Hi, I'd like us to do an electric FPV motor glider for hobby pilots and small survey outfits who fly from farm fields. It goes in the range as the 1880 mm span model, 3,000 a year. There's no runway, so it's thrown by hand and lands on grass. It has to carry a 0.5 kg compact camera, up to 118 x 62 x 36 mm, looking straight down with nothing in its view, and it must fly with or without that camera and no ballast. Buyers add their own forward camera and video link, so leave them a supply at battery voltage.

Ready to fly it may weigh 3 kg at most, and it should take 4 g at that weight. With the camera aboard I want it still flying at 10 m/s, under full control at 20 m/s, and up for at least 30 minutes. For the throw it needs 20 N of static thrust. Our customers already own four-cell 14.8 V, 5 Ah packs: 144 x 48 x 35 mm, 500 g, XT60 plug. Design round those, with up to 560 W drawn from the pack. It travels in an ordinary car, so no piece may be longer than 1.5 m once the wing is off, and the wing has to come off without tools.

We're foam moulders who build model aircraft. Our presses don't fill foam walls thinner than 3 mm, and final assembly is a few people with glue and hand tools. Nobody here can cover a wing or lay up a shell, so please don't count on that.

---

## What the throw and the 4 g pull ask for

The aircraft comes to 1.81 kg with its battery, so 2.31 kg with the camera. With 0.42 m² of wing and a lift coefficient of 1.2, it stalls at √(2 × 22.7 / (1.2 × 0.42 × 1.2)) = 8.7 m/s. That area over 1880 mm sets the chord: 236 mm at the root and 220 mm where the tips begin.

At 3 kg and 4 g the lift is 118 N. About 0.5 kg of wing carries itself, which leaves 98 N to pass into the body, or 49 N a panel, acting 430 mm out. Battery and camera press on their tray with 1 kg × 4 × 9.81 m/s² = 39 N. At 20 m/s the dynamic pressure is 240 Pa.

## Keeping the propeller out of the grass and the picture

| Choice | Options | Result |
|---|---|---|
| Motor | nose; **behind the wing** | An 11-inch propeller on the nose reaches about 88 mm below the belly, and sits in front of the pilot's camera |
| Rear body | foam cone; **carbon boom** | Solid foam would need to be about 69 mm thick behind the pod; the boom is 20 mm |
| Tailplane | on the boom; **on the fin** | On the boom it would skim the grass at 38 mm; on the fin it stands at 271 mm |
| Wing | one piece; **two panels** | One piece is 1880 mm long, over the car limit |
| Wing fixing | screws; **rubber bands** | Screws need a tool and hold on in a cartwheel |

The foam cone loses on bulk. The tail lifts up to 240 Pa × 0.09 m² × 0.7 = 15 N, 0.43 m behind the pod: 6.5 N m. Foam that crushes at 0.2 MPa needs a 69 mm round for that. The 20 x 19 mm tube sees 45 MPa where it leaves the pod.

The propeller tip passes about 10 mm above the pod's tapering back. The price of the high motor is a thrust line some 80 mm above the centre of mass, so opening the throttle pushes the nose down. The tail needs about 2 N to hold it.

## A wing that bands can hold

The section is a flat-bottomed Clark Y, 27 mm thick at the root, so the wing lies on a plain saddle. A 9.8 x 7 mm carbon joiner crosses the middle inside two 12 x 10 mm spar tubes. At the centre it carries 49 N × 0.43 m = 21 N m, or about 310 MPa. A second, thinner joiner keeps the panels in line.

Four bands pull with 25 N at each of eight ends, about 190 N downwards against the 98 N of lift. ABS guards stop them cutting the foam. The rear guard has a flange that lines the wing's centre notch, because the bands also drag it forward.

## Hinges for a press that stops at 3 mm

A moulded foam hinge is tempting, but ours would be at least 3 mm thick. With a 3 mm gap and a modulus of 5 MPa, bending 372 mm of it by 25° takes about 0.6 N m, more than the servo's stall torque. So the control surfaces are separate mouldings on pinned nylon hinge points: four on each aileron, three on the rudder, four on the elevator. Trailing edges are 3.2 mm thick for the same press limit.

All four surfaces share one linkage: a 15.2 mm servo arm, a 1.2 mm wire and a 24.5 mm horn.

| Axis | Needs | Has |
|---|---|---|
| Aileron, 25° at 20 m/s | 0.3 × 240 Pa × 0.024 m² × 0.064 m = 0.11 N m | 0.15 N m steady at full throw, three times that at stall |
| Elevator, 20° | 0.3 × 20 / 25 × 240 Pa × 0.029 m² × 0.059 m = 0.10 N m | at least 0.12 N m steady |
| Rudder, 20° | about 0.06 N m | at least 0.12 N m steady |
| Propeller, full throttle | 0.36 N m | 0.30 N m steady, 0.42 N m peak |

The hinges carry the air loads, and two ball bearings carry the motor shaft. The elevator is driven from one side, so a 4 x 3 mm carbon tube runs through its horn and along the span.

## Balancing with and without the camera

The battery lies in the nose and the camera under the wing at x = 335 mm, over a 52 mm port with a clear window. Without the camera I expect balance at 35% of the mean chord, about x = 388 mm. The camera moves it forward by 0.5 × 53 / 2.31 = 11 mm, to 30%. The pack can also sit up to 30 mm further aft on its hook-and-loop pad.

## Pieces and how they are made

| Pieces | Material | Process and what it asks |
|---|---|---|
| Pod, hatch, wing, fin, tailplane, control surfaces, spar covers | EPO foam, about 35 kg/m³ | Steam moulding; beds open at the parting faces, hinge holes drilled afterwards |
| Tray, deck, bridge, formers, firewall, cheeks, dowel plates, keeper, hatch tongue | Plywood, 3 mm; firewall 4 mm | Laser cutting; flat shapes, most of them set in moulded beds |
| Guards, band anchors, catch, skid, tailplane bushes | ABS | Injection moulding; thin walls |
| Horns; tailplane seat | PA6; PA6-GF30 | Injection moulding |
| Lens window | Acrylic | Laser cutting |
| Pushrods; catch spring | Stainless 301; 304 | Wire bending; coiling |
| Power board | FR4 | Machine-placed board |

At 3,000 a year, aluminium foam tools and small injection moulds are worth having. They also take the skill out of assembly.

Carbon tubes, hinge points, servos, motor, propeller, speed controller, radio and flight controller are bought.

## Keeping the leads apart

The power board's male XT60 takes the battery. Its female XT60 feeds the speed controller, so the pack can't go into the wrong one. Each servo has its own keyed header. The headers are alike, so their plugs go in once, at assembly, and stay in. The left wing has a three-way plug and the right wing a nine-way, reached through the saddle. Tail leads run inside the boom. The elevator's lead has a loop that lets the unscrewed tailplane lift before it is unplugged. A fused 14.8 V socket behind the battery's plug serves the buyer's video gear. It has four ways, so a servo's three-way plug can't go into it.

## Building and servicing it

1. Fit tray, deck, bridge and boom into one pod shell, plug in the leads, and close the other shell.
2. Glue in the firewall and band dowels, then close the fin halves round boom, spar and tailplane seat.
3. Hinge the surfaces, set the rods, and screw on the tailplane and motor.
4. Plug in the wing, lay it on the saddle and stretch the bands.

Servos sit in hot glue, which peels. The battery comes out through the hatch, which a sprung bolt holds shut.

## Check against the brief

- **Span 1880 mm:** met, at 2 × 940 mm.
- **Mass 3 kg:** met at 2.31 kg with the camera, if the foam keeps its density.
- **4 g:** to be tested. The bands have margin, at 190 N against 98 N. The joiner's 310 MPa lacks a limit: its tube must be ordered to a stated bending strength. Beyond 710 mm from the middle the wing panel is foam alone, and its stress there has to be worked out.
- **Camera size and clear view:** size met, as its 62 x 36 mm lie in over 90 mm between the walls and 108 - 33 = 75 mm under the deck; the view is to be tested with each camera. The lens must sit over the middle of the 52 mm port. From 33 mm up it then sees atan(26 / 33) = 38° to each side, and a wider lens catches the port's rim. A 24 mm equivalent lens, common on compacts, needs 42°, so port and window must grow before release, the port to at least 2 × 33 × 21.6 / 24 = 59.4 mm, unless the customer rules such lenses out.
- **No ballast:** to be tested; 30 to 35% expected.
- **Flying at 10 m/s:** 8.7 m/s calculated, to be tested.
- **Control at 20 m/s:** torque is sufficient. The elevator's far tip may lag by about 3°, to be tested.
- **30 minutes:** to be tested. At a lift-to-drag ratio of 8, 13 m/s and 50% drive efficiency, it draws about 77 W with electronics. The usable 59 Wh then lasts 46 minutes.
- **20 N static thrust:** to be tested. About 415 W at the shaft gives 29 N ideally, and roughly three quarters of that in practice.
- **Battery and 560 W:** the pack fits, drawn at its full size on a 175 mm pad; the power is to be tested. At 14.8 V full throttle takes about 36 A, or 530 W. A fresh pack near 16 V could push that to 36 × (16 / 14.8)² = 42 A, or 670 W, above the motor's 40 A peak and the 560 W. So the flight controller is set to hold the pack's draw to 560 W, which is 560 / 16 = 35 A at that voltage. It reads current and voltage from the power board and eases the throttle back. The motor's steady limit is 28 A, so full throttle is for launch and climb only. How many seconds it may last has to be had from the motor's maker and set in the flight controller.
- **Car:** met. The longest piece is 1309 mm and the wing comes off by hand.
- **Hand launch, grass landing:** the belly and a tail skid take the ground; to be tested. The propeller follows the thrower's hand, so the flight controller keeps the motor off until 0.5 s after it has felt a forward push of at least 1.5 g end. By then the aircraft is about 9 × 0.5 = 4.5 m away in still air, but only (9 - 5) × 0.5 = 2 m when thrown at the same airspeed into a 5 m/s wind, so the thrower must not run on after it. At a lift-to-drag ratio of 8 the delay costs 9.81 / 8 × 0.5 = 0.6 m/s, so with the camera the throw has to give about 8.7 + 0.6 = 9.3 m/s of airspeed. A hard jolt in the hand could set the motor off too, so the pilot releases the throttle cut only for the throw. Between that release and the throw the hazard stays open: the trigger has to be reworked until no jolt or broken-off throw can start the motor. Trigger, delay and throwing speed have to be tested.
- **Supply for video gear:** met, with 14.8 V at 0.7 A behind a 1 A fuse. The socket is on the power board and is reached through the hatch with the battery unplugged; its plug, with bare leads, is to come in the box but isn't in the model yet. The nose has no moulded seat for the forward camera, so the buyer has to make one.
- **3 mm foam walls:** met, with three tight places. In the tailplane, the well for the servo's lead runs on into the servo's bed, because a web between them would be as thin as 2.2 mm. The fin's pegs are 2.5 mm high. At the pod's 4 mm, only about 2 mm would cover the socket of the upper peg in the right shell, and just under 3 mm that of the front one; now the upper one has 2 + 1.5 = 3.5 mm straight across, or about 3.2 mm square to the skin. The equipment deck reaches 51.5 mm to each side at x = 380 mm, where the pod is 54.9 mm. With 0.1 mm for glue that leaves 3.3 mm beside its groove, or about 3.2 mm square to the skin; a deck of 52 mm would leave 2.8 mm and 2.7 mm.
- **3,000 a year, hand assembly:** the methods suit it, and nobody covers a wing or lays up a shell, since the foam stays bare and the carbon is bought; the time per aircraft is to be tested.

The delayed motor start, the 560 W limit and the time limit on full throttle are settings in the flight controller, so the model that follows doesn't show them. All three hold up its release until they are tested, and nobody should throw one under power before the delayed start works.

design.py (build123d, millimetres) builds the pieces and their assembly, and ends with product, the parts list, where each made piece names the folder of its shop programs. Its other words: bodies: what moves as one, the first standing still; joins: how the copies of a body hold; joints: a tree, each at 0 in the pose drawn; stops: copies that meet at the end of a range; loops: pins that close a linkage; springs: their two ends; cables: drawn only; order: each copy with the way it comes from, and how far; show: about six seconds of the product at work; yearly: how many are made in a year; spec: the ratings, loads, sizes and flows of such a product; drives: what moves each axis; tools: tool points with their payload; balances: it walks, flies, swims or balances. Part 1 of 3:

FILE: design.py
"""An 1880 mm pod-and-boom FPV motor glider of moulded EPO foam, with a banded high wing, a pusher motor and a T-tail.
X runs aft from the nose, Y to the right wing, Z up from the belly."""

import math
from bisect import bisect
from functools import cache
from itertools import accumulate

from build123d import *


GLUE = 0.1  # room for glue round what is bedded in foam
CUT_PLAY = 0.15  # the same in laser-cut holes and slots
DRAFT = 2
PLY = 3
SKIN = 1.5  # wall of the injection mouldings
M3_CLEAR = 3.4

# Pod. A row: x, half width, bottom, top, height of the widest line, fullness above and below it, share by which the neck draws in.
POD_ROWS = [
    (0, 4, 48, 56, 52, 2.0, 2.0, 0.0),
    (4, 15, 35, 71, 52, 2.0, 2.1, 0.0),
    (16, 28, 22, 90, 52, 2.0, 2.4, 0.0),
    (45, 44, 10, 118, 53, 2.1, 2.8, 0.0),
    (90, 58, 3, 146, 55, 2.2, 3.2, 0.0),
    (160, 68, -1, 174, 58, 2.3, 3.6, 0.04),
    (230, 71, -2, 192, 60, 2.6, 3.8, 0.18),
    (300, 70, -2, 205, 58, 4.6, 3.8, 0.38),
    (380, 64, -2, 214, 56, 5.6, 3.7, 0.34),
    (460, 55, -1, 214, 54, 5.6, 3.4, 0.26),
    (515, 48, 4, 196, 50, 4.0, 3.2, 0.24),
    (546, 43, 8, 156, 46, 2.8, 3.0, 0.22),
    (567, 39, 10, 102, 42, 2.3, 2.8, 0.14),
    (585, 36, 12, 66, 39, 2.3, 2.7, 0.05),
    (608, 33, 14, 57, 38, 2.4, 2.5, 0.0),
    (690, 22, 19, 55, 38, 2.2, 2.2, 0.0),
    (750, 15, 23, 53, 38, 2.0, 2.0, 0.0),
]
POD_SECTIONS = 56
FIREWALL_X = 548
PYLON_ROWS = [
    (470, 26, 140, 203, 180, 3.0, 2.6, 0),
    (496, 34, 138, 212, 186, 3.4, 2.8, 0),
    (510, 37, 144, 224, 192, 3.4, 3.0, 0),
    (530, 36, 158, 230, 199, 3.2, 3.2, 0),
    (FIREWALL_X, 33, 178, 234, 206, 3.0, 3.4, 0),
]
BAY_ROWS = [  # the room inside, behind walls of 13 to 18 mm
    (30, 26, 29, 80, 54, 3.6, 4.4, 0.0),
    (45, 32, 24, 98, 54, 2.4, 3.4, 0.0),
    (90, 44, 18, 128, 55, 2.3, 3.6, 0.0),
    (160, 53, 16, 156, 58, 2.4, 3.8, 0.04),
    (230, 56, 15, 174, 60, 2.8, 4.0, 0.20),
    (300, 55, 15, 183, 58, 5.0, 4.0, 0.46),
    (380, 49, 15, 184, 56, 6.0, 3.8, 0.42),
    (460, 41, 16, 184, 54, 6.0, 3.6, 0.34),
    (515, 33, 20, 172, 52, 4.0, 3.2, 0.30),
    (534, 24, 24, 136, 50, 3.0, 3.0, 0.20),
]
WING_OPENING = (320, 480, 22)  # from x, to x, half width
INLET = (73, 47, 19, 8)  # cooling air in each cheek of the nose: x, z, length, height
OUTLET = [(515, 150), (556, 150), (556, 191), (540, 191), (515, 170)]  # under the motor, for its wires and the air
OUTLET_HALF = 7
POD_PEGS = [(14, 54), (130, 9), (270, 7.5), (400, 7.5), (287, 192), (551, 90)]
PEG_D, PEG_H = 8, 4

# Hatch, in side view: the front face, the sill, and the round rear corner.
HATCH_LIP, HATCH_CHIN, SILL_FRONT, SILL_REAR = (34, 111), (50, 101), (72, 99), (242, 125)
HATCH_CORNER, HATCH_KNEE, HATCH_TOP = (260, 134), (267, 153), (270, 212)
HATCH_GAP = 0.5
HATCH_ROOM = [(88, 12, 80, 116, 92, 2.4, 2, 0), (110, 27, 80, 136, 96, 2.4, 2, 0), (170, 33, 80, 158, 104, 2.6, 2, 0), (225, 33, 80, 172, 112, 2.8, 2, 0), (275, 28, 80, 175, 118, 3, 2, 0)]
DECK_LINE = [(60, 0), (67, 26), (88, 41), (120, 48), (190, 52), (224, 51), (236, 42), (238, 22), (238, 0)]  # moulded line round the hatch's crown, in plan
LINE_W, LINE_DEEP = 1.4, 2.5
LUG, LUG_LEAD = (190, 24, 40, 10, 9), 3  # keys under the hatch, in notches of the pod's walls: x, length, inner y, width, depth; their lead-in
TONGUE, TONGUE_PAD = (-41, 12, 24), -23  # along the sill from its front: from, to, width; where the pad that carries it starts
CATCH_AT, CATCH_TILT = (254, 0, 196.6), 11
CATCH_LID = (28, 22)
CATCH_BOX, CATCH_WAY, CATCH_DEEP, CATCH_WALL = 12.5, 4, 14, 1.2  # half length, width and depth of the bolt's way
BOLT_T, BOLT_TRAVEL, BOLT_BACK, BOLT_TIP = 3.6, 4.5, -0.5, 18.5
BOLT_SHOULDER = 15.3  # it stays under the lid when the bolt is drawn right back
BOLT_NOSE, BOLT_LAND, BOLT_RAMP = -6.4, 0.8, 68  # top of the nose, its blunt tip, and the angle of its ramp to the slide
THUMB = (5.5, 9.5)  # the bolt's thumb piece in the lid's slot: from x, to x
SPRING_D, SPRING_WIRE, SPRING_FREE, SPRING_COILS, SPRING_Z = 3.6, 0.35, 15, 10, -5.5
SPRING_RIB = 4  # length of the two ribs that seat its fixed end
SPRING_FITTED = BOLT_BACK + CATCH_BOX - CATCH_WALL
KEEPER = (270.5, 22, 180, 198)  # front face, width, bottom, top
KEEPER_WINDOW = (184.5, 194.2, 10)  # bottom, top, width: it takes the bolt 3 mm to either side

# Plywood frames
TRAY_Z, TRAY_EDGE = 30, [(33, 27), (90, 44), (160, 54), (320, 54), (394, 50)]
TRAY_WINDOW = (248, 56, 76)  # x, length, width
DECK_Z, DECK_EDGE = 108, [(252, 54), (380, 51.5), (498, 39)]
DECK_HOLE, DECK_WINDOW = (423, 6, 14, 18), (294, 0, 46, 70)  # for the tail's leads, and for the payload's: x, y, length, width
BRIDGE_Z, BRIDGE_EDGE = 164, [(400, 32), (458, 31)]  # across the saddle's opening: it holds the sockets of wing and motor where fingers reach them
FORMERS = [(446, 46, 11, 70), (544, 31, 17, 64)]  # x, half width, bottom, top
FIREWALL = (4, 58, 50, 14)  # thickness, width, height, corner
CHEEK_Y, CHEEK_TAB = 21, 12
CHEEK = [(492, 156), (518, 156), (FIREWALL_X, 188), (FIREWALL_X, 221), (530, 218), (492, 178)]
DOWEL_PLATE_Y, DOWEL_PLATE_D = 29, 26

BOOM_X, BOOM_Z, BOOM_L, BOOM_D, BOOM_BORE = 430, 38, 700, 20, 19
BOOM_PIN_D, BOOM_PIN_L = 3, 64  # a cross pin behind each former is its stop; the rear one lies in both shells and sets the tail square to the wing
BOOM_PINS = [x + PLY + BOOM_PIN_D / 2 for x, *_ in FORMERS]
DOWELS, DOWEL_D = [(309, 166), (506, 168)], 6
ANCHOR_Y, ANCHOR_FLANGE, ANCHOR_NECK, ANCHOR_HEAD, ANCHOR_L = 42, 16, 9, 13, 17
DOWEL_L = 2 * (ANCHOR_Y + ANCHOR_L - 3)

# Wing, from the root's leading edge on its flat underside. A section is a nose curve up to the knee and a straight wedge behind it.
WING_AT = (300, 0, 198)
EDGE = 3.2
CHORD, WING_HINGE, WING_KNEE, AILERON_T = 236, 172, 156, 15.5
WING_SLOPE = (AILERON_T - EDGE) / (CHORD - WING_HINGE)
WING_KNEE_T = EDGE + WING_SLOPE * (CHORD - WING_KNEE)
CAMBERED = [(1, 0.69), (0.88, 0.8), (0.76, 0.9), (0.61, 0.97), (0.45, 1), (0.3, 0.97), (0.15, 0.82), (0.076, 0.675), (0.038, 0.556), (0.012, 0.43), (0, 0.3), (0.012, 0.19), (0.038, 0.126), (0.076, 0.08), (0.15, 0.036), (0.3, 0)]  # Clark Y
# A row: y, leading edge, knee, trailing edge, underside, thickness, thickness at the knee.
WING_ROWS = [(y, nose, WING_KNEE, CHORD, 0, thick, WING_KNEE_T) for y, nose, thick in ((0, 0, 27), (60, 0, 27), (860, 16, 26))]
TIP_ROWS = [WING_ROWS[-1], (882, 17.5, WING_KNEE, CHORD, -0.5, 25.6, WING_KNEE_T), (899, 27, 159, CHORD, -5.5, 24, 17), (912, 47, 167, CHORD, -13, 21, 15), (924, 73, 176, CHORD, -20, 17, 12.5), (934, 103, 180, 224, -25.5, 13, 10), (940, 138, 180, 200, -27.5, 6.5, 5)]
TIP_SECTIONS = 40
NOTCH = (196, 38.5, 214, 62, 112)  # round the pylon and the bands: front, half width, step, its half width, where it runs out
AILERON_Y, AILERON_L = 600, 372
WIDE_STRIP = (7, 29, 358, 0.5)  # behind the hinge, width, length, thickness
THIN_STRIP = ((77, 340, 26.7), (74, 710, 26.1), 3, 3)  # from, to, width, depth
SPAR_X, SPAR_Z, SPAR_D, SPAR_BORE, SPAR_L = 76, 11.5, 12, 10, 700
JOINER_L, JOINER_BORE, STOP_L = 750, 7, 10
REAR_X, REAR_Z, REAR_D, REAR_BORE, REAR_L, REAR_JOINER_L = 142, 4.2, 8, 6, 180, 359.5
SLIDE_PLAY, END_PLAY = 0.2, 0.4  # the stops are glued in with the joiner as their gauge
COVER_FROM, COVER_W, COVER_T = 24, 30, 4
LEAD_X, LEAD_W, LEAD_Z = 85.5, 6, 6.3
GPS_AT, GPS, GPS_LEAD_Z = (116, 240, 3), (28, 28, 10), 8.2  # under the right panel's skin, which keeps the compass 230 mm from the motor's current
GUARD_HALF, FRONT_GUARD, REAR_GUARD = 57, (29, 46), 168  # how far aft the front guard reaches in its middle and at its ends; where the rear one starts
GUARD_PEGS, GUARD_PEG_Y, GUARD_PEG_D = [(20, 15), (182, 7)], 26, 7  # x and bottom; they key the two panels together
GUARD_FOOT, GUARD_FILLET = 0.3, 0.75  # the rear guard's flange lines the wing's notch down to this height, and spreads the bands' pull over it
SHOULDER_ROWS = [(28, 70, 42), (GUARD_HALF, 36, 16)]  # of the saddle, under the rear bands: y, length, depth
SHOULDER_RAKE = 28  # its rear face leans with the bands
BAND_W, BAND_T, BAND_Y, CROSS_Y = 4, 2, 53, 47  # both strands of a band as they are stretched, drawn as one

# Fin and its foot, from the foot's nose.
FIN_X = 972
FOOT_ROWS = [
    (0, 14, 23, 54, 38, 2.0, 2.0, 0),
    (10, 18, 19, 60, 39, 2.0, 2.0, 0),
    (38, 23, 14, 67, 39, 2.2, 2.4, 0),
    (83, 25, 12, 73, 40, 2.2, 2.5, 0),
    (148, 23, 14, 73, 41, 2.2, 2.5, 0),
    (218, 16, 21, 66, 42, 2.2, 2.3, 0),
    (248, 10, 29, 58, 43, 2.0, 2.0, 0),
    (258, 4, 37, 49, 43, 2.0, 2.0, 0),
]
HALF_FOIL = [(1, 0.71), (0.9, 0.79), (0.78, 0.88), (0.63, 0.965), (0.47, 1), (0.31, 0.955), (0.16, 0.78), (0.08, 0.59), (0.025, 0.35)]
SYMMETRIC = [*HALF_FOIL, (0, 0), *[(s, -t) for s, t in HALF_FOIL[::-1]]]  # NACA 00 series
FIN_HINGE, FIN_KNEE, FIN_END, RUDDER_T, FIN_TOP = 240, 228, 316, 14, 258
FIN_SLOPE = (RUDDER_T - EDGE) / 2 / (FIN_END - FIN_HINGE)
FIN_ROWS = [(z, nose, FIN_KNEE, FIN_END, 0, half, RUDDER_T / 2 + FIN_SLOPE * (FIN_HINGE - FIN_KNEE)) for z, nose, half in ((48, 30, 20), (62, 52, 17), (72, 68, 14), (88, 84, 12), (160, 122, 11), (228, 159, 10), (246, 165, 10.5), (FIN_TOP, 162, 12))]
RUDDER_Z = 128  # its horn
RUDDER = [(0, 67), (56, 68), (63, 74), (77, 238), (77, 249), (38, 257), (0, 257)]  # behind the hinge, height
FIN_SPAR, FIN_SPAR_D = ((106, 21), (203, 255)), 6  # from both walls of the boom into the seat's sleeve
TAIL_SOCKET_X = 229  # the elevator's socket stands in the fin's top, its mouth flush with the seat
FIN_WAY, FIN_WAY_W = [(150, BOOM_Z), (180, BOOM_Z), (209, 68), (209, 204), (TAIL_SOCKET_X, 230), (TAIL_SOCKET_X, 242)], 7  # for the leads
FIN_PEGS, FIN_PEG_H = [(100, 88), (150, 190), (226, 44)], 2.5  # lower than the pod's, to keep 3 mm of foam over their sockets
SKID, SKID_T = [(172, 26), (172, 17), (186, 11), (202, 9), (207, 11), (208, 30)], 3
SEAT_T, SEAT_SCREWS, KEEL_W, KEEL_H, INSERT_D = 2.5, (177, 215), 8.6, 5.5, 4  # the keel is the inserts' two bosses and a rib
SLEEVE, SLEEVE_WALL = (20, FIN_SPAR_D + 0.1, 32), 2  # the slot under the seat in which the spar is potted: length, width, depth
SEAT_EARS = (200, 46, 44)  # they carry the tailplane against rolling: x, length, width

# Tailplane, from its root's leading edge.
TAIL_DROP = 10.5  # of its pad under the chord
TAIL_AT = (1116, 0, FIN_TOP + SEAT_T + TAIL_DROP)
TAIL_HINGE, TAIL_KNEE, TAIL_CHORD, ELEVATOR_T, ELEVATOR_L = 134, 122, 193, 11, 486
TAIL_SLOPE = (ELEVATOR_T - EDGE) / 2 / (TAIL_CHORD - TAIL_HINGE)
TAIL_KNEE_T = ELEVATOR_T / 2 + TAIL_SLOPE * (TAIL_HINGE - TAIL_KNEE)
TAIL_ROWS = [(0, 2, TAIL_KNEE, TAIL_CHORD, 0, 9, TAIL_KNEE_T), (248, 51, TAIL_KNEE, TAIL_CHORD, 0, 6.9, TAIL_KNEE_T)]
TAIL_TIP_ROWS = [TAIL_ROWS[-1], (262, 58, 125, TAIL_CHORD, 0, 6.2, 5.6), (272, 76, 136, TAIL_CHORD, 0, 4.8, 4.2), (278, 120, 160, 191, 0, 2.6, 2.2)]
FAIRING_ROWS = [(-2, 3, -2.5, 2.5, 0, 2, 2, 0), (3, 8, -7, 6.5, 0, 2.2, 2.6, 0), (18, 12, -12, 10.5, 0, 2.4, 4, 0), (50, 13, -13, 13, 0, 2.6, 5, 0), (95, 12, -12, 11.5, 0, 2.6, 5, 0), (124, 9, -7.5, 7.5, 0, 2.6, 3, 0)]
ELEVATOR_Y = 76  # its horn
TAIL_SPAR = (108, -3.6, 4, 470)  # x, z, diameter, length
ELEVATOR_TUBE = (4, 3, 470)  # it passes through the horn and turns the whole span: diameter, bore, length
TAIL_WELL = (80, 101, -34, 42)  # for the elevator's plug and the slack of its lead, and on into the servo's bed: from x, to x, from y, to y
BUSH_D, BUSH_FLANGE, BUSH_H, BUSH_FLOOR = 9, 14, 19.5, 2
TAIL_SCREWS = [FIN_X + x - TAIL_AT[0] for x in SEAT_SCREWS]

# The linkage, the same on all four surfaces, from the horn's place on the hinge line: x aft, y along the hinge, z out of the hinged skin. All
HINGE_GAP, BEVEL, END_GAP = 0.5, 30, 1.5
HINGE_D, HINGE_ARM, KNUCKLE_D, KNUCKLE_EYE, HINGE_PIN = 2.5, 17, 3, 1.1, 0.8
HINGE_DIVE, HINGE_POCKET = 20, (5.5, 4, 2.2)  # angle of each arm to the skin; room of the knuckle along, across and under the arm
HINGE_HOLE_D, HINGE_HOLE_L, DRILL_POINT = HINGE_D + 2 * GLUE, HINGE_ARM + 0.3, 118
AILERON_HINGES, RUDDER_HINGES, ELEVATOR_HINGES = (-165, -55, 55, 165), (-43, 17, 77), (-205, -60, 60, 205)
HORN_T, HORN_R, HORN_TONGUE, HORN_BORE_AT = 2, 24.5, (10, 36), (24, -9.6)
ARM_R, ARM_T, LINK_L = 15.2, 1.5, 54
SERVO_DEEP = HORN_R - ARM_R
ROD_D, ROD_BEND, ROD_STEP, ROD_TAIL, ROD_Y = 1.2, 2.4, 7.2, 6, -3.6
CLAMP_D, CLAMP_L, CLAMP_PLAY = 5, 6.5, 0.1
# Micro servo, 22.8 x 12.2 x 28.5, from the underside of its ears.
SERVO_L, SERVO_W, SERVO_EARS, SERVO_EAR_T, SERVO_HOLES = 22.8, 12.2, 32.3, 2.5, 27.8
SERVO_UP, SERVO_DOWN, SERVO_AXIS, SERVO_COLLAR, SERVO_SPLINE, SERVO_ARM, SERVO_LEAD = 6.8, 15.9, 6.1, 4, 4.8, 14.25, -11.9
SERVO_Y = ROD_Y - ROD_STEP / 2 - SERVO_ARM
LEAD_SOCKET, SOCKET_WAY, SOCKET_X, SOCKET_Y = (10.6, 4.4, 17), 9, -42, -54  # beside the servos of ailerons and rudder, so that they can be changed
SERVO_PLUG, PLUG_KEY = (7.9, 2.6, 14), 0.8  # JR pattern: two chamfers key it in its socket
AILERON_THROW, TAIL_THROW = 25, 20

# Motor, from its mounting face: a 35 mm outrunner with the usual 19 and 25 mm M3 pattern.
MOTOR_Z, MOTOR_D, MOTOR_BASE, MOTOR_CAN, MOTOR_CAP, PROP_SEAT = 208, 35, 12.5, 35, 41, 45.5
STATOR_D, STATOR_FROM, STATOR_L, SHAFT_D, STUD_D, STUD_L = 28, 14, 20, 5, 6, 22
BEARING_D, BEARING_W, BEARINGS = 11, 5, (1, 29)
MOTOR_HOLES = [(r * math.cos(math.radians(a)), r * math.sin(math.radians(a))) for r, a in ((9.5, 45), (12.5, 135), (9.5, 225), (12.5, 315))]
CROSS_T, CROSS_R, TEE_BARREL, TEE_FLANGE, TEE_T = 2.5, 22, 4.2, 9, 0.8
CROSS_HOLES = [(CROSS_R * math.cos(math.radians(a)), CROSS_R * math.sin(math.radians(a))) for a in range(45, 360, 90)]
MOTOR_X = FIREWALL_X + FIREWALL[0] + CROSS_T
PROP_PITCH, PROP_HUB, PROP_T, PROP_ANGLE = 140, 18, 9, 33  # 11 x 5.5 inch
BLADE = [(6, 10, 6, 24), (18, 14, 5, 31), (36, 23, 3.6, 0), (58, 27, 2.8, 0), (85, 23, 2.1, 0), (112, 16, 1.5, 0), (132, 9, 1, 0), (139.5, 4, 0.7, 0)]  # radius, chord, thickness, angle where it isn't the helix's
WASHER_T, SPINNER_D, SPINNER_L = 1.6, 14, 23

# Electrics
BATTERY_X, BATTERY, BATTERY_PAD = 34, (144, 48, 35), (175, 40, 2)  # the pack may be set 30 mm further aft on its hook-and-loop pad
BATTERY_Z = TRAY_Z + PLY + BATTERY_PAD[2]
STRAP_X, STRAP_W, STRAP_T = 96, 20, 1.5
PAYLOAD_X, PAYLOAD = 335, (118, 62, 36)  # a compact camera lies face down on the tray, with its lens in the tray's hole
PAYLOAD_STRAPS = (PAYLOAD_X - 40, PAYLOAD_X + 40)
LENS_PORT_D, WINDOW_D, WINDOW_T, WINDOW_Z = 52, 60, 1.5, 6  # in the belly; the window lies deep enough to clear the ground
BOARD_X, BOARD, STACK_X, STACK_PITCH = 315, (118, 54, 1.6), 27, 30.5
LOWER_POST, UPPER_POST = 8, 10
BOARD_Z = DECK_Z + PLY + LOWER_POST
STACK = [(STACK_X + i * STACK_PITCH / 2, k * STACK_PITCH / 2) for i in (-1, 1) for k in (-1, 1)]
XT60S, XT60_PITCH, XT60_DRILL = [(-52, 12.5, 180), (-52, -12.5, 0)], 7.2, 4.5  # x, y, turn of the male for the battery and the female for the speed controller
XT60_MALE, XT60_FEMALE, XT60_NOSE = 16, 8, 7.4
POSTS = [*STACK, (XT60S[0][0], 0)]  # a driver reaches four through the saddle and the fifth through the hatch
HEADERS, HEADER_PITCH, HEADER_DRILL = [(53, y) for y in (-18, -9, 0, 9, 18)], 2.54, 1.09  # left aileron, elevator, throttle, rudder, right aileron
VIDEO_AT, VIDEO_WAYS = (-41, 12.5), 4  # battery voltage for the buyer's video gear, with the latch towards the hatch; a servo's plug doesn't fit
SHROUD_WALL, LATCH, LATCH_PLUG_L, HEADER_FLOOR = 1.25, (5, 1.4), 14, 2.5  # Molex SL: the latch on one side keys the plug in its shroud
WING_SOCKETS, WING_SOCKET_FLOOR = [(418, -12, 3), (418, 12, 9)], 8  # x, y, ways: the left aileron; the right aileron and the satellite receiver
CONTROLLER, CONTROLLER_SOCKET, HARNESS_X, BOARD_CORNER = (36, 36, 1.6), 15.5, 2.5, 3
ESC_AT, ESC = (461, 0), (58, 28, 12)
PHASE_X, PHASES, BULLET_D, BULLET_PIN, BULLET_L, BULLET_SLEEVE = 450, (-13, 0, 13), 3.5, 7, 10, 5
PHASE_Z = BRIDGE_Z + 7  # mouth of the sockets
RECEIVER_AT, RECEIVER = (398, -22), (40, 22, 9)

UP = (Align.CENTER, Align.CENTER, Align.MIN)
DOWN = (Align.CENTER, Align.CENTER, Align.MAX)
RIGHT = (0, 1, 0)
SILL_ANGLE = math.degrees(math.atan2(SILL_REAR[1] - SILL_FRONT[1], SILL_REAR[0] - SILL_FRONT[0]))
SILL = Location((SILL_FRONT[0], 0, SILL_FRONT[1]), (0, -SILL_ANGLE, 0))
CATCH = Location(CATCH_AT, (0, -CATCH_TILT, 0))
AILERON_LINK = Location((WING_HINGE, AILERON_Y, AILERON_T))
ELEVATOR_HINGE = Location((TAIL_HINGE, 0, ELEVATOR_T / 2))
ELEVATOR_LINK = ELEVATOR_HINGE * Pos(0, ELEVATOR_Y)
RUDDER_LINK = Location((FIN_HINGE, -RUDDER_T / 2, RUDDER_Z), (90, 0, 0))


# ---- Sections and lofts


def resample(rows, count):
    """Rows at even steps, on curves that pass through the given ones without overshoot."""
    steps = [math.hypot(b[0] - a[0], max(abs(v - u) for u, v in zip(a[1:5], b[1:5]))) for a, b in zip(rows, rows[1:])]
    rates = [[(v - u) / h for u, v in zip(a, b)] for a, b, h in zip(rows, rows[1:], steps)]
    slopes = [rates[0], *([2 * p * q / (p + q) if p * q > 0 else 0 for p, q in zip(a, b)] for a, b in zip(rates, rates[1:])), rates[-1]]
    out = []
    for i in range(count):
        s, k = i * sum(steps) / (count - 1), 0
        while k < len(steps) - 1 and s > steps[k]:
            s, k = s - steps[k], k + 1
        t, h = s / steps[k], steps[k]
        out.append([(1 + 2 * t) * (1 - t) ** 2 * a + t * (1 - t) ** 2 * h * p + t * t * (3 - 2 * t) * b + t * t * (t - 1) * h * q for a, b, p, q in zip(rows[k], rows[k + 1], slopes[k], slopes[k + 1])])
    return out


def pear(row, whole):
    """A pear-shaped section across X, whole or its right half."""
    x, half, low, high, widest, above, below, neck = row
    fine = []
    for k in range(401):
        turn = math.pi * (k / 400 - 0.5)
        power, rise = (2 / above, high - widest) if turn > 0 else (2 / below, low - widest)
        up, out = abs(math.sin(turn)) ** power, math.cos(turn) ** power if 0 < k < 400 else 0
        s = min(up / 0.8, 1) * (turn > 0)
        fine.append(Vector(x, half * out * (1 - neck * s * s * (3 - 2 * s)), widest + rise * up))
    run = [0, *accumulate((b - a).length for a, b in zip(fine, fine[1:]))]
    spots = [(bisect(run, s := run[-1] * k / 16) - 1, s) for k in range(1, 16)]
    points = [fine[0], *(fine[i] + (fine[i + 1] - fine[i]) * ((s - run[i]) / (run[i + 1] - run[i])) for i, s in spots), fine[-1]]
    flank = Edge.make_spline(points, [Vector(0, way * run[-1] / 16, 0) for way in (1, -1)], parameters=list(range(17)), scale=False)
    return Face(Wire([flank, flank.mirror(Plane.XZ) if whole else Edge.make_line(points[-1], points[0])]))


def pear_body(rows, count, whole=False):
    with BuildPart() as body:
        loft([pear(row, whole) for row in resample(rows, count)])
    return body.part


def foil_edges(row, shape, upright=False):
    """An aerofoil's nose curve, lower run, trailing edge and upper wedge; across Y, or across Z if upright."""
    station, nose, knee, tail, low, thick, at_knee = row
    place = lambda x, h: Vector(x, low + h, station) if upright else Vector(x, station, low + h)
    points = [place(nose + (knee - nose) * s, t * (thick * (1 - s**3) + at_knee / shape[0][1] * s**3)) for s, t in shape]
    under = -EDGE / 2 if shape is SYMMETRIC else 0
    top, bottom = place(tail, under + EDGE), place(tail, under)
    run = [0, *accumulate(math.hypot(b[0] - a[0], (b[1] - a[1]) / 8) for a, b in zip(shape, shape[1:]))]
    ways = [(points[0] - top).normalized() * (knee - nose), (bottom - points[-1]).normalized() * (knee - nose)]
    return [Edge.make_spline(points, ways, parameters=run, scale=False), Edge.make_line(points[-1], bottom), Edge.make_line(bottom, top), Edge.make_line(top, points[0])]


def foils(rows, shape, upright=False):
    return [Face(Wire(foil_edges(row, shape, upright))) for row in rows]


def wing_back(height, reach=WING_KNEE, count=24):
    """(x, z) along the wing root's upper skin, lifted by height, from the leading edge to x = reach."""
    curve = foil_edges(WING_ROWS[0], CAMBERED)[0]
    places = [k / 400 for k in range(400, -1, -1)]
    nose = min(places, key=lambda u: (curve @ u).X)
    last = min((u for u in places if u < nose), key=lambda u: abs((curve @ u).X - reach))
    spots = [nose + (last - nose) * (k / count) ** 1.7 for k in range(count + 1)]
    return [((curve @ u).X + height * (curve % u).Z, (curve @ u).Z - height * (curve % u).X) for u in spots]


def wedge_top(x):
    return EDGE + WING_SLOPE * (CHORD - x)


def both_sides(edge):
    """An outline from its right half."""
    return [(x, -y) for x, y in edge if y] + edge[::-1]


def outline(points, corner=0):
    """A sketch through points, with round corners."""
    with BuildSketch() as sketch:
        turn = sum(a[0] * b[1] - b[0] * a[1] for a, b in zip(points, [*points[1:], points[0]]))
        Polygon(*(points if turn > 0 else points[::-1]), align=None)
        if corner:
            fillet(sketch.vertices(), corner)
    return sketch.sketch


def grown(sketch):
    """A sketch with room for glue all round."""
    with BuildSketch() as bed:
        add(sketch)
        offset(amount=GLUE)
    return bed.sketch


def side_prism(sketch, y0, y1):
    """A side view, extruded from y0 to y1."""
    with BuildPart() as prism:
        extrude(Plane.XZ.offset(-y0) * sketch, y1 - y0, dir=RIGHT)
    return prism.part


def plan_prism(sketch, z0, z1):
    """A plan, extruded from z0 to z1."""
    with BuildPart() as prism:
        extrude(Plane.XY.offset(z0) * sketch, z1 - z0, dir=(0, 0, 1))
    return prism.part


def block(x0, x1, y0, y1, z0, z1):
    return Solid.make_box(x1 - x0, y1 - y0, z1 - z0, Plane((x0, y0, z0)))


def rod(start, end, d):
    way = Vector(end) - Vector(start)
    return Solid.make_cylinder(d / 2, way.length, Plane(start, z_dir=way))


def groove(points, width):
    """A sketch of a channel along points."""
    with BuildSketch() as sketch:
        for a, b in zip(points, points[1:]):
            with Locations(((a[0] + b[0]) / 2, (a[1] + b[1]) / 2)):
                SlotCenterToCenter(math.dist(a, b), width, math.degrees(math.atan2(b[1] - a[1], b[0] - a[0])))
    return sketch.sketch


def pegs(places, socket=False, height=PEG_H):
    """Tapered pegs of a left shell, or their sockets in the right one."""
    more = GLUE * socket
    return [Solid.make_cone(PEG_D / 2 + more, PEG_D / 2 - 0.7 + more, height + 2 * more, Plane((x, 0, z), z_dir=RIGHT)) for x, z in places]


def spar_channel(x, z, d, y0, y1):
    """A round-bottomed channel, open below, for a tube along Y."""
    with BuildSketch() as section:
        with Locations((x, z - 10)):
            SlotCenterToCenter(20, d + 2 * GLUE, 90)
    return side_prism(section.sketch, y0, y1)


def servo_pocket(link):
    """The bed of a servo that lies on its side, with its ears, the well of its arm, the notch of its lead and the bed of its plug."""
    mid = SERVO_AXIS - SERVO_L / 2
    with BuildPart() as pocket:
        with BuildSketch(Plane((-LINK_L, SERVO_Y, SERVO_W / 2 + GLUE - SERVO_DEEP))):
            with Locations((mid, (SERVO_UP - SERVO_DOWN) / 2)):
                Rectangle(SERVO_L + 2 * GLUE, SERVO_UP + SERVO_DOWN + 2 * GLUE)
            with Locations((mid, SERVO_EAR_T / 2)):
                Rectangle(SERVO_EARS + 2 * GLUE, SERVO_EAR_T + 2 * GLUE)
            with Locations((0, SERVO_UP + 6.5)):
                RectangleRounded(30, 13, 2)
            with Locations((SERVO_AXIS + 3, SERVO_LEAD)):
                RectangleRounded(12, 9, 2)
        extrude(amount=-24)
        with BuildSketch(Plane((SOCKET_X, SOCKET_Y + 5, LEAD_SOCKET[1] / 2 + GLUE - SERVO_DEEP))):
            RectangleRounded(LEAD_SOCKET[0] + 2 * GLUE, 38, 2)
        extrude(amount=-20)
    return link * pocket.part


def on_skin(slope):
    """The hinged skin, in the linkage's frame."""
    return Rot(0, math.degrees(math.atan(slope)), 0)


def hinge_arm_place(slope, y, way):
    """A hinge point's arm along X, in the linkage's frame: aft into the surface (way 1), or forward into its panel (-1)."""
    return on_skin(slope) * Pos(0, y) * Rot(0, 0, 90 - 90 * way) * Rot(0, HINGE_DIVE, 0)


def hinge_pockets(slope, places, way, link=Location()):
    """Moulded room for the knuckles, with a wall square to each arm for the drill."""
    length, width, under = HINGE_POCKET
    arm = hinge_arm_place(slope, 0, way)
    low, high = ((arm * Pos(length, 0, z)).position for z in (-under, 6))
    side = outline([(0, -under / math.cos(math.radians(HINGE_DIVE) + way * math.atan(slope))), (low.X, low.Z), (high.X, high.Z), (0, high.Z)])
    return [link * side_prism(side, y - width / 2, y + width / 2) for y in places]


def hinge_holes(slope, places, way, link=Location()):
    r = HINGE_HOLE_D / 2
    with BuildPart() as hole:
        with BuildSketch():
            Polygon((HINGE_POCKET[0] - 1, 0), (HINGE_HOLE_L + r / math.tan(math.radians(DRILL_POINT / 2)), 0), (HINGE_HOLE_L, r), (HINGE_POCKET[0] - 1, r), align=None)
        revolve(axis=Axis.X)
    return [link * hinge_arm_place(slope, y, way) * hole.part for y in places]


# ---- Pod


def hatch_profile(gap=0):
    """The hatch in side view; with a gap at its front and rear, the opening for it."""
    lip, beyond = (HATCH_LIP[0] - gap, HATCH_LIP[1]), (HATCH_LIP[0] - gap - 12, HATCH_LIP[1] + 11)
    knee, top = (HATCH_KNEE[0] + gap, HATCH_KNEE[1]), (HATCH_TOP[0] + gap, HATCH_TOP[1])
    with BuildSketch() as profile:
        with BuildLine():
            Polyline(knee, top, (top[0], 240), (beyond[0], 240), beyond, lip)
            ThreePointArc(lip, (HATCH_CHIN[0] - gap, HATCH_CHIN[1]), SILL_FRONT)
            Line(SILL_FRONT, SILL_REAR)
            ThreePointArc(SILL_REAR, (HATCH_CORNER[0] + gap, HATCH_CORNER[1]), knee)
        make_face()
    return profile.sketch


def pylon_plan(gap):
    """The pylon's footprint in the wing's centre notch."""
    with BuildSketch() as plan:
        with Locations((NOTCH[0] + gap + 40, 0)):
            RectangleRounded(80, 2 * (NOTCH[1] - gap), 16 - gap)
    return plan.sketch


def saddle():
    """All that the wing and its guards take from the pod's back."""
    front = [(-SKIN - 0.5, 60), (-SKIN - 0.5, 6), (3, 1.5), (10, 0), (NOTCH[2] + 3, 0), (NOTCH[2] + 3, 60)]
    with BuildPart() as room:
        add(side_prism(outline(front), -80, 80))
        add(plan_prism(pylon_plan(SKIN + 0.5), -1, 61), mode=Mode.SUBTRACT)
    return Location(WING_AT) * room.part


def shoulder():
    """The saddle's right shoulder, which carries the wing where the rear bands press on it."""
    step = NOTCH[2]
    with BuildPart() as corbel:
        for y, length, depth in SHOULDER_ROWS:
            heel = (step - depth * math.tan(math.radians(SHOULDER_RAKE)), -depth)
            with BuildSketch(Plane.XZ.offset(-y)):
                with BuildLine():
                    Polyline(heel, (step, 0), (step - length, 0))
                    TangentArc(heel, (step - length, 0), tangent=(-1, 0))
                make_face()
        loft()
    return Location(WING_AT) * corbel.part


@cache
def pod_outside():
    """The right half of the pod, with all that the mould's cavity forms."""
    with BuildPart() as pod:
        add(pear_body(POD_ROWS, POD_SECTIONS))
        add(pear_body(PYLON_ROWS, 10))
        add(shoulder())
        add([saddle(), block(-10, 600, -10, 90, -10, 0), side_prism(hatch_profile(HATCH_GAP), -10, 90)], mode=Mode.SUBTRACT)
        for x, z in DOWELS:
            add(Solid.make_cone(13, ANCHOR_FLANGE / 2 + 1.5, ANCHOR_Y - 28, Plane((x, 28, z), z_dir=RIGHT)))
            add([rod((x, ANCHOR_Y, z), (x, 80, z), ANCHOR_FLANGE + 1), rod((x, -1, z), (x, 60, z), DOWEL_D + 2 * GLUE)], mode=Mode.SUBTRACT)
        with BuildSketch(Plane.XZ.offset(-20)):
            with Locations(INLET[:2]):
                SlotOverall(*INLET[2:], rotation=8)
        extrude(amount=50, dir=RIGHT, mode=Mode.SUBTRACT)
    return pod.part


def former_outline(half, low, high, more=0):
    half, low, high = half + more, low - more, high + more
    return outline([(-half + 24, low), (half - 24, low), (half, low + 19), (half, high), (-half, high), (-half, low + 19)], 4)


@cache
def pod_hollows():
    """All that the mould's core forms in the right half: the bay, the lens port, and the beds of frames, boom, keeper and hatch."""
    with BuildPart() as hollows:
        add(pear_body(BAY_ROWS, 24))
        x0, x1, half = WING_OPENING
        add(plan_prism(outline([(x0, -half), (x1, -half), (x1, half), (x0, half)], 10), 160, 203))
        add(rod((500, 0, BOOM_Z), (760, 0, BOOM_Z), BOOM_D + 2 * GLUE))
        add(rod((BOOM_PINS[1], 0, BOOM_Z), (BOOM_PINS[1], BOOM_PIN_L / 2 + GLUE, BOOM_Z), BOOM_PIN_D + 2 * GLUE))
        add(rod((PAYLOAD_X, 0, -5), (PAYLOAD_X, 0, TRAY_Z - 5), LENS_PORT_D))
        add(rod((PAYLOAD_X, 0, WINDOW_Z - GLUE), (PAYLOAD_X, 0, WINDOW_Z + WINDOW_T + GLUE), WINDOW_D + 2 * GLUE))
        for z, edge in ((TRAY_Z, TRAY_EDGE), (DECK_Z, DECK_EDGE), (BRIDGE_Z, BRIDGE_EDGE)):
            add(plan_prism(grown(outline(both_sides(edge), 5)), z - GLUE, z + PLY + GLUE))
        for x, *sizes in FORMERS:
            extrude(Plane.YZ.offset(x - GLUE) * former_outline(*sizes, GLUE), PLY + 2 * GLUE, dir=(1, 0, 0))
        add(side_prism(grown(outline(CHEEK)), 0, CHEEK_Y + PLY))
        add(side_prism(outline(OUTLET, 3), 0, OUTLET_HALF))
        with BuildSketch(Plane.YZ.offset(FIREWALL_X - 2.5)):  # behind the tee nuts
            with Locations((0, MOTOR_Z)):
                RectangleRounded(41, 41, 5)
        extrude(amount=5)
        add(rod((DOWELS[0][0], 0, DOWELS[0][1]), (DOWELS[0][0], DOWEL_PLATE_Y + PLY, DOWELS[0][1]), DOWEL_PLATE_D + 2 * GLUE))
        x, width, low, high = KEEPER
        add(block(x - 3, x + PLY, 0, width / 2 + GLUE, low - 12, high + 6))
        add(block(x, x + 8, 0, KEEPER_WINDOW[2] / 2, low - 12, KEEPER_WINDOW[1] + 1))
        add(SILL * block(TONGUE[0] - 1, TONGUE[1], 0, TONGUE[2] / 2 + 0.2, -PLY - 0.3, 0))
        add(SILL * block(TONGUE_PAD - 1, TONGUE[1], 0, TONGUE[2] / 2 + 0.2, -1, 10))
        add(SILL * block(LUG[0] - SILL_FRONT[0] - 1, LUG[0] - SILL_FRONT[0] + LUG[1] + 1, 0, LUG[2] + LUG[3] + 0.2, -LUG[4] - 0.5, 1))
        add(block(0, 800, -80, 0, -10, 260), mode=Mode.SUBTRACT)
    return hollows.part


@cache
def pod_shell():
    with BuildPart() as shell:
        add(pod_outside())
        add(pod_hollows(), mode=Mode.SUBTRACT)
    return shell.part


def make_right_pod_shell():
    with BuildPart() as shell:
        add(pod_shell())
        add(pegs(POD_PEGS, socket=True), mode=Mode.SUBTRACT)
    return shell.part


def make_left_pod_shell():
    with BuildPart() as shell:
        add(pod_shell())
        mirror(about=Plane.XZ, mode=Mode.REPLACE)
        add(pegs(POD_PEGS))
    return shell.part


@cache
def hatch_outside():
    skin = pear_body(POD_ROWS, POD_SECTIONS, whole=True)
    with BuildPart() as line:
        with BuildSketch(Plane.XY.offset(100)):
            for more, mode in ((LINE_W, Mode.ADD), (0, Mode.SUBTRACT)):
                with BuildLine():
                    Spline([(x + more * (x - 150) / 90, y * (1 + more / 50)) for x, y in both_sides(DECK_LINE)], periodic=True)
                make_face(mode=mode)
        extrude(amount=110, dir=(0, 0, 1))
        add(Pos(0, 0, -LINE_DEEP) * skin, mode=Mode.SUBTRACT)
    with BuildPart() as hatch:
        add(skin)
        add(side_prism(hatch_profile(), -90, 90), mode=Mode.INTERSECT)
        add(line.part, mode=Mode.SUBTRACT)
        with BuildSketch(Plane(CATCH)):
            RectangleRounded(CATCH_LID[0] + 2 * GLUE, CATCH_LID[1] + 2 * GLUE, 7)
        extrude(amount=6, mode=Mode.SUBTRACT)
        half = CATCH_WAY / 2 + CATCH_WALL + 0.4
        add(CATCH * block(-CATCH_BOX - 0.4, 25, -half, half, -CATCH_DEEP - CATCH_WALL - GLUE, 6), mode=Mode.SUBTRACT)
    return hatch.part


def hatch_lugs():
    """The two keys under the hatch, and the pad of its tongue."""
    x, length, y, width, depth = LUG
    with BuildPart() as lugs:
        for side in (-1, 1):
            for z, less in ((0, 0), (-depth, LUG_LEAD)):
                with BuildSketch(Plane(SILL * Pos(x - SILL_FRONT[0] + length / 2, side * (y + width / 2), z))):
                    RectangleRounded(length - 2 * less, width - 2 * less, 1.5)
            loft()
        add(SILL * block(TONGUE_PAD, TONGUE[1], -TONGUE[2] / 2, TONGUE[2] / 2, 0, 9))
    return lugs.part


def hatch_room():
    return pear_body(HATCH_ROOM, 10, whole=True)


def make_hatch():
    with BuildPart() as hatch:
        add(hatch_outside())
        add(hatch_room(), mode=Mode.SUBTRACT)
        add(hatch_lugs())
    return hatch.part


def make_hatch_tongue():
    start, end, width = TONGUE
    with BuildPart() as tongue:
        extrude(outline(both_sides([(start, width / 2 - 3), (start + 5, width / 2), (end, width / 2)]), 2), PLY)
    return tongue.part


def make_catch_case():
    with BuildPart() as case:
        with BuildSketch():
            RectangleRounded(*CATCH_LID, 7)
        extrude(amount=SKIN)
        fillet(case.edges().group_by(Axis.Z)[-1], 0.8)
        with BuildSketch():
            Rectangle(2 * CATCH_BOX + 0.5, CATCH_WAY + 2 * CATCH_WALL + 0.5)
        extrude(amount=-CATCH_DEEP, taper=0.6)
        add(catch_way(), mode=Mode.SUBTRACT)
        extrude(spring_rib(), SPRING_Z + SPRING_D / 2 + 0.15, taper=DRAFT)
    return case.part


def spring_rib(clear=-0.6):
    with BuildSketch() as rib:
        with Locations((CATCH_WALL - CATCH_BOX + clear, 0)):
            Rectangle(SPRING_RIB - clear, CATCH_WALL, align=(Align.MIN, Align.CENTER))
    return rib.sketch


def catch_way():
    """The bolt's way in the catch, open below and behind, with the slot for the thumb piece."""
    with BuildPart() as way:
        with BuildSketch():
            with Locations((CATCH_WALL - CATCH_BOX, 0)):
                Rectangle(2 * CATCH_BOX + 1, CATCH_WAY, align=(Align.MIN, Align.CENTER))
        extrude(amount=-CATCH_DEEP, taper=-0.6)
        add(block(THUMB[0] - BOLT_TRAVEL, THUMB[1], -CATCH_WAY / 2, CATCH_WAY / 2, -1, SKIN))
    return way.part


def make_catch_floor():
    with BuildPart() as floor:
        with BuildSketch():
            RectangleRounded(2 * CATCH_BOX, CATCH_WAY + 2 * CATCH_WALL, 0.6)
        extrude(amount=CATCH_WALL)
        extrude(Plane.XY.offset(CATCH_WALL) * spring_rib(0.2), CATCH_DEEP + SPRING_Z - SPRING_D / 2 - 0.15, taper=1)
    return floor.part


def make_catch_bolt():
    low, top, tip = 0.1 - CATCH_DEEP, -0.1, BOLT_NOSE - BOLT_LAND
    heel = BOLT_TIP - (tip - low) / math.tan(math.radians(BOLT_RAMP))
    with BuildPart() as bolt:
        with BuildSketch(Plane.XZ):  # the hatch swings down and aft, so the keeper's edge meets the steep ramp and drives the bolt back
            Polygon((BOLT_BACK, low), (heel, low), (BOLT_TIP, tip), (BOLT_TIP, BOLT_NOSE), (BOLT_SHOULDER, BOLT_NOSE), (BOLT_SHOULDER, top), (THUMB[1], top), (THUMB[1], SKIN + 2), (THUMB[0], SKIN + 1), (THUMB[0], top), (BOLT_BACK, top), align=None)
            with Locations(((BOLT_BACK + BOLT_SHOULDER) / 2, -CATCH_DEEP / 2)):
                RectangleRounded(BOLT_SHOULDER - BOLT_BACK - 6, CATCH_DEEP - 6, 1, mode=Mode.SUBTRACT)
        extrude(amount=BOLT_T / 2, both=True)
        add(rod((BOLT_BACK - 4, 0, SPRING_Z), (BOLT_BACK, 0, SPRING_Z), SPRING_D - 2 * SPRING_WIRE - 0.4))
    return bolt.part


def make_catch_spring():
    with BuildPart() as spring:
        Cylinder(SPRING_D / 2, SPRING_FITTED, align=UP)
        Hole(SPRING_D / 2 - SPRING_WIRE)
    return spring.part


def make_keeper():
    _, width, low, high = KEEPER
    sill, head, clear = KEEPER_WINDOW
    with BuildPart() as keeper:
        with BuildSketch():
            with Locations((0, (high - low) / 2)):
                RectangleRounded(width, high - low, 2)
            with Locations((0, (sill + head) / 2 - low)):
                RectangleRounded(clear, head - sill, 0.5, mode=Mode.SUBTRACT)
        extrude(amount=PLY)
    return keeper.part


def make_battery_tray():
    straps = [(STRAP_X, BATTERY[1]), *[(x, PAYLOAD[1]) for x in PAYLOAD_STRAPS]]
    with BuildPart() as tray:
        with BuildSketch():
            add(outline(both_sides(TRAY_EDGE), 5))
            with Locations(*[(x, side * (width + STRAP_T) / 2) for x, width in straps for side in (-1, 1)]):
                RectangleRounded(STRAP_W + 2, STRAP_T + 2, 1, mode=Mode.SUBTRACT)
            with Locations((TRAY_WINDOW[0], 0)):
                RectangleRounded(*TRAY_WINDOW[1:], 10, mode=Mode.SUBTRACT)
            with Locations((PAYLOAD_X, 0)):
                Circle(LENS_PORT_D / 2, mode=Mode.SUBTRACT)
        extrude(amount=PLY)
    return tray.part


def make_lens_window():
    with BuildPart() as window:
        Cylinder(WINDOW_D / 2, WINDOW_T, align=UP)
    return window.part


def make_equipment_deck():
    with BuildPart() as deck:
        with BuildSketch():
            add(outline(both_sides(DECK_EDGE), 5))
            with Locations(*[(BOARD_X + x, y) for x, y in POSTS]):
                Circle(M3_CLEAR / 2, mode=Mode.SUBTRACT)
            for x, y, length, width in (DECK_HOLE, DECK_WINDOW):
                with Locations((x, y)):
                    RectangleRounded(length, width, 3, mode=Mode.SUBTRACT)
        extrude(amount=PLY)
    return deck.part


def make_socket_bridge():
    with BuildPart() as bridge:
        with BuildSketch():
            add(outline(both_sides(BRIDGE_EDGE), 5))
            for x, y, ways in WING_SOCKETS:
                with Locations((x, y)):
                    add(latch_section(ways, SHROUD_WALL + CUT_PLAY), mode=Mode.SUBTRACT)
            with Locations(*[(PHASE_X, y) for y in PHASES]):
                Circle(BULLET_SLEEVE / 2 + CUT_PLAY, mode=Mode.SUBTRACT)
        extrude(amount=PLY)
    return bridge.part


def former(half, low, high):
    with BuildPart() as plate:
        with BuildSketch():
            add(former_outline(half, low - BOOM_Z, high - BOOM_Z))
            Circle(BOOM_D / 2 + CUT_PLAY, mode=Mode.SUBTRACT)
        extrude(amount=PLY)
    return plate.part


def make_front_former():
    return former(*FORMERS[0][1:])


def make_rear_former():
    return former(*FORMERS[1][1:])


def make_dowel_plate():
    with BuildPart() as plate:
        Cylinder(DOWEL_PLATE_D / 2, PLY, align=UP)
        Hole(DOWEL_D / 2 + CUT_PLAY)
    return plate.part


def make_motor_cheek():
    x, z = DOWELS[1]
    with BuildPart() as cheek:
        with BuildSketch():
            add(outline([(u - x, v - z) for u, v in CHEEK]))
            with Locations((FIREWALL_X - x, MOTOR_Z - z)):
                Rectangle(2 * FIREWALL[0], CHEEK_TAB)
            Circle(DOWEL_D / 2 + CUT_PLAY, mode=Mode.SUBTRACT)
        extrude(amount=PLY)
    return cheek.part


def make_firewall():
    with BuildPart() as firewall:
        with BuildSketch():
            RectangleRounded(*FIREWALL[1:])
            Circle(6, mode=Mode.SUBTRACT)
            with Locations(*CROSS_HOLES):
                Circle(TEE_BARREL / 2, mode=Mode.SUBTRACT)
            with GridLocations(2 * CHEEK_Y + PLY, 0, 2, 1):
                Rectangle(PLY + 2 * CUT_PLAY, CHEEK_TAB + 2 * CUT_PLAY, mode=Mode.SUBTRACT)
        extrude(amount=FIREWALL[0])
    return firewall.part


def anchor_bore():
    return Solid.make_cone(DOWEL_D / 2 + 0.25, DOWEL_D / 2 + 0.08, ANCHOR_L - 2)


def make_band_anchor():
    with BuildPart() as anchor:
        with BuildSketch(Plane.XZ) as section:
            with BuildLine():
                head = ANCHOR_L - 3
                Polyline((0, ANCHOR_L), (0, 0), (ANCHOR_FLANGE / 2, 0), (ANCHOR_FLANGE / 2, 1.6), (ANCHOR_NECK / 2, 2), (ANCHOR_NECK / 2, head - 0.3), (ANCHOR_HEAD / 2, head), (ANCHOR_HEAD / 2, head + 1))
                TangentArc((0, ANCHOR_L), (ANCHOR_HEAD / 2, head + 1), tangent=(1, 0))
            make_face()
            fillet(section.vertices().filter_by_position(Axis.X, ANCHOR_NECK / 2 - 0.1, ANCHOR_NECK / 2 + 0.1), 0.6)
        revolve(axis=Axis.Z)
        add(anchor_bore(), mode=Mode.SUBTRACT)
    return anchor.part


# ---- Wing


def thin_strip_place(side=1):
    start, end = (Vector(x, side * y, z) for x, y, z in THIN_STRIP[:2])
    return Location(Plane(start, x_dir=(end - start).cross(Vector(0, 0, 1)), z_dir=end - start))


@cache
def wing_outside():
    """The right panel, with all that the mould's upper half forms."""
    start, end, width, depth = THIN_STRIP
    with BuildPart() as wing:
        loft(foils(WING_ROWS, CAMBERED), ruled=True)
        loft(foils(resample(TIP_ROWS, TIP_SECTIONS), CAMBERED))
        add(thin_strip_place() * block(-width / 2 - GLUE, width / 2 + GLUE, -3, depth, -GLUE, math.dist(start, end) + GLUE), mode=Mode.SUBTRACT)
        add([rod((x, GUARD_PEG_Y, low - 0.5), (x, GUARD_PEG_Y, 30), GUARD_PEG_D + 0.4) for x, low in GUARD_PEGS], mode=Mode.SUBTRACT)
        add(hinge_pockets(WING_SLOPE, AILERON_HINGES, -1, AILERON_LINK), mode=Mode.SUBTRACT)
    return wing.part


@cache
def wing_hollows():
    """All that the mould's lower half forms in the right panel."""
    _, _, step, half, out = NOTCH
    reach = AILERON_L / 2 + END_GAP
    lead = (WING_HINGE + SOCKET_X, AILERON_Y + SOCKET_Y - 10)
    with BuildPart() as hollows:
        add(block(WING_HINGE - HINGE_GAP, CHORD + 5, AILERON_Y - reach, AILERON_Y + reach, -10, 20))
        add(plan_prism(pylon_plan(0), -10, wedge_top(NOTCH[0]) + 0.3))
        add(plan_prism(outline([(step, 0), (step, half), (CHORD + 1, out), (CHORD + 5, out), (CHORD + 5, 0)]), -10, wedge_top(step) + 0.3))
        add(spar_channel(SPAR_X, SPAR_Z, SPAR_D, -5, SPAR_L + 1))
        add(spar_channel(REAR_X, REAR_Z, REAR_D, -5, REAR_L + GLUE))
        add(block(SPAR_X - COVER_W / 2 - GLUE, SPAR_X + COVER_W / 2 + GLUE, -5, SPAR_L + 1, -10, COVER_T + GLUE))
        add(block(SPAR_X, LEAD_X + LEAD_W / 2, -5, lead[1] - 20, -10, LEAD_Z + 3))
        add(plan_prism(groove([lead, (lead[0], lead[1] - 10), (LEAD_X, lead[1] - 24)], LEAD_W), -10, LEAD_Z + 3))
        add(servo_pocket(AILERON_LINK))
    return hollows.part


def gps_pocket():
    """The satellite receiver's bed in the right panel, and its lead's way to the spar's channel."""
    x, y, z = GPS_AT
    with BuildPart() as pocket:
        with BuildSketch(Plane((x, y, z + GPS[2] + GLUE))):
            RectangleRounded(GPS[0] + 2 * GLUE, GPS[1] + 2 * GLUE, 3)
        extrude(amount=-24)
        add(block(LEAD_X, x, y - 6, y + 4, -10, GPS_LEAD_Z + 1.5))
    return pocket.part


@cache
def wing_panel():
    with BuildPart() as wing:
        add(wing_outside())
        add(wing_hollows(), mode=Mode.SUBTRACT)
        add(hinge_holes(WING_SLOPE, AILERON_HINGES, -1, AILERON_LINK), mode=Mode.SUBTRACT)
    return wing.part


def make_right_wing():
    with BuildPart() as wing:
        add(wing_panel())
        add(gps_pocket(), mode=Mode.SUBTRACT)
    return wing.part

def make_left_wing():
    with BuildPart() as wing:
        add(wing_panel())
        mirror(about=Plane.XZ, mode=Mode.REPLACE)
    return wing.part


def make_spar_cover():
    length = SPAR_L - COVER_FROM
    with BuildPart() as cover:
        with BuildSketch(Plane.XZ):
            with Locations((0, COVER_T / 2)):
                Rectangle(COVER_W, COVER_T)
            with Locations((0, COVER_T + 1.5)):  # the cradle under the spar
                Trapezoid(SPAR_D, 3, 90 - DRAFT)
            with Locations((0, SPAR_Z)):
                Circle(SPAR_D / 2 + GLUE, mode=Mode.SUBTRACT)
        extrude(amount=length / 2, both=True)
    return cover.part


def flap(thick, slope, chord, plan, horn_y=0):
    """A control surface: a wedge, bevelled under its hinge line, with the slot of its horn."""
    end_top = -slope * chord
    rise = (thick + end_top - EDGE) / chord
    heel = HINGE_GAP + (thick - 2) * math.tan(math.radians(BEVEL))
    section = [(HINGE_GAP, -slope * HINGE_GAP), (HINGE_GAP, -1), (heel + 1.2, rise * (heel + 1.2) - thick), (chord, end_top - EDGE), (chord, end_top)]
    lean = (WING_SLOPE - slope) * (HORN_R - 2)  # on the slimmer tail surfaces the horn leans forward
    with BuildPart() as surface:
        add(side_prism(outline(section), -300, 300))
        add(plan_prism(plan, -20, 5), mode=Mode.INTERSECT)
        add(block(HORN_TONGUE[0] - lean - GLUE, HORN_TONGUE[1] - lean / 2 + GLUE, horn_y - HORN_T / 2 - GLUE, horn_y + HORN_T / 2 + GLUE, -20, 5), mode=Mode.SUBTRACT)  # right through, and filled with glue
    return surface.part


def hinged(blank, slope, places):
    """A control surface with the pockets and holes of its hinges."""
    with BuildPart() as surface:
        add(blank)
        add(hinge_pockets(slope, places, 1), mode=Mode.SUBTRACT)
        add(hinge_holes(slope, places, 1), mode=Mode.SUBTRACT)
    return surface.part


def aileron_blank():
    start, width, length, thick = WIDE_STRIP
    with BuildPart() as aileron:
        add(flap(AILERON_T, WING_SLOPE, CHORD - WING_HINGE, outline(both_sides([(-1, AILERON_L / 2), (CHORD, AILERON_L / 2)]))))
        add(on_skin(WING_SLOPE) * block(start - GLUE, start + width + GLUE, -length / 2 - GLUE, length / 2 + GLUE, -thick, 1), mode=Mode.SUBTRACT)
    return aileron.part


def make_aileron():
    return hinged(aileron_blank(), WING_SLOPE, AILERON_HINGES)


def guard_pegs(x, low, top):
    with BuildPart() as hollow_pegs:
        with Locations((x, GUARD_PEG_Y, low), (x, -GUARD_PEG_Y, low)):
            Cone(GUARD_PEG_D / 2 - 0.2, GUARD_PEG_D / 2, top - low, align=UP)
            Cone(GUARD_PEG_D / 2 - 1.1, GUARD_PEG_D / 2 - 1.3, top - low, align=UP, mode=Mode.SUBTRACT)
    return hollow_pegs.part


def under_front_guard(height, half):
    """All that lies under a skin at that height over the wing's nose."""
    points = wing_back(height, FRONT_GUARD[1] + 12, 12)
    with BuildSketch() as side:
        with BuildLine():
            Spline(points)
            Polyline(points[-1], (points[-1][0], -10), (points[0][0], -10), points[0])
        make_face()
    return side_prism(side.sketch, -half, half)


def make_front_guard():
    middle, ends = FRONT_GUARD
    with BuildPart() as keys:
        add(guard_pegs(*GUARD_PEGS[0], 28))
        add(under_front_guard(SKIN / 2, GUARD_HALF), mode=Mode.INTERSECT)
    with BuildPart() as guard:
        add(under_front_guard(SKIN + 0.05, GUARD_HALF + 2))
        add(under_front_guard(0.05, GUARD_HALF + 3), mode=Mode.SUBTRACT)
        with BuildSketch(Plane.XY.offset(CAMBERED[10][1] * WING_ROWS[0][5] - 0.5)) as plan:
            with BuildLine():
                Polyline((ends, GUARD_HALF - 11), (ends, GUARD_HALF), (-5, GUARD_HALF), (-5, -GUARD_HALF), (ends, -GUARD_HALF), (ends, 11 - GUARD_HALF))
                ThreePointArc((ends, 11 - GUARD_HALF), (middle, 0), (ends, GUARD_HALF - 11))
            make_face()
            fillet(plan.vertices().group_by(Axis.X)[-1], 4)
        extrude(amount=30, dir=(0, 0, 1), mode=Mode.INTERSECT)
        add(keys.part)
    return guard.part


def make_rear_guard():
    step, (x, low) = NOTCH[2], GUARD_PEGS[1]
    top = wedge_top(REAR_GUARD) + SKIN
    with BuildPart() as room:  # for the wing, under the skin and ahead of the flange
        with BuildSketch():
            with Locations((step + 0.15, 0)):
                Rectangle(step, 4 * GUARD_HALF, align=(Align.MAX, Align.CENTER))
            add(pylon_plan(0.15), mode=Mode.SUBTRACT)
        extrude(amount=top, taper=0.6)
        add(side_prism(outline([(REAR_GUARD - 5, -1), (CHORD, -1), (CHORD, wedge_top(CHORD)), (REAR_GUARD - 5, wedge_top(REAR_GUARD - 5))]), -GUARD_HALF - 5, GUARD_HALF + 5), mode=Mode.INTERSECT)
        fillet(room.faces().sort_by(Axis.Z)[-1].edges().filter_by_position(Axis.X, NOTCH[0], CHORD), GUARD_FILLET)
    side = [(REAR_GUARD, GUARD_FOOT), (step + SKIN - 0.1, GUARD_FOOT), (step + SKIN, wedge_top(step + SKIN) + SKIN / 2), (step, wedge_top(step) + SKIN), (REAR_GUARD, top)]
    with BuildPart() as guard:
        add(side_prism(outline(side), -GUARD_HALF, GUARD_HALF))
        with BuildSketch(Plane.XY.offset(top)):
            add(outline(both_sides([(REAR_GUARD, GUARD_HALF - 3), (REAR_GUARD + 20, GUARD_HALF), (CHORD, GUARD_HALF)]), 6))
            add(pylon_plan(SKIN + 0.1), mode=Mode.SUBTRACT)
        extrude(amount=-top, taper=0.6, mode=Mode.INTERSECT)
        add(room.part, mode=Mode.SUBTRACT)
        add(guard_pegs(x, low, wedge_top(x) + SKIN / 2))
    return guard.part
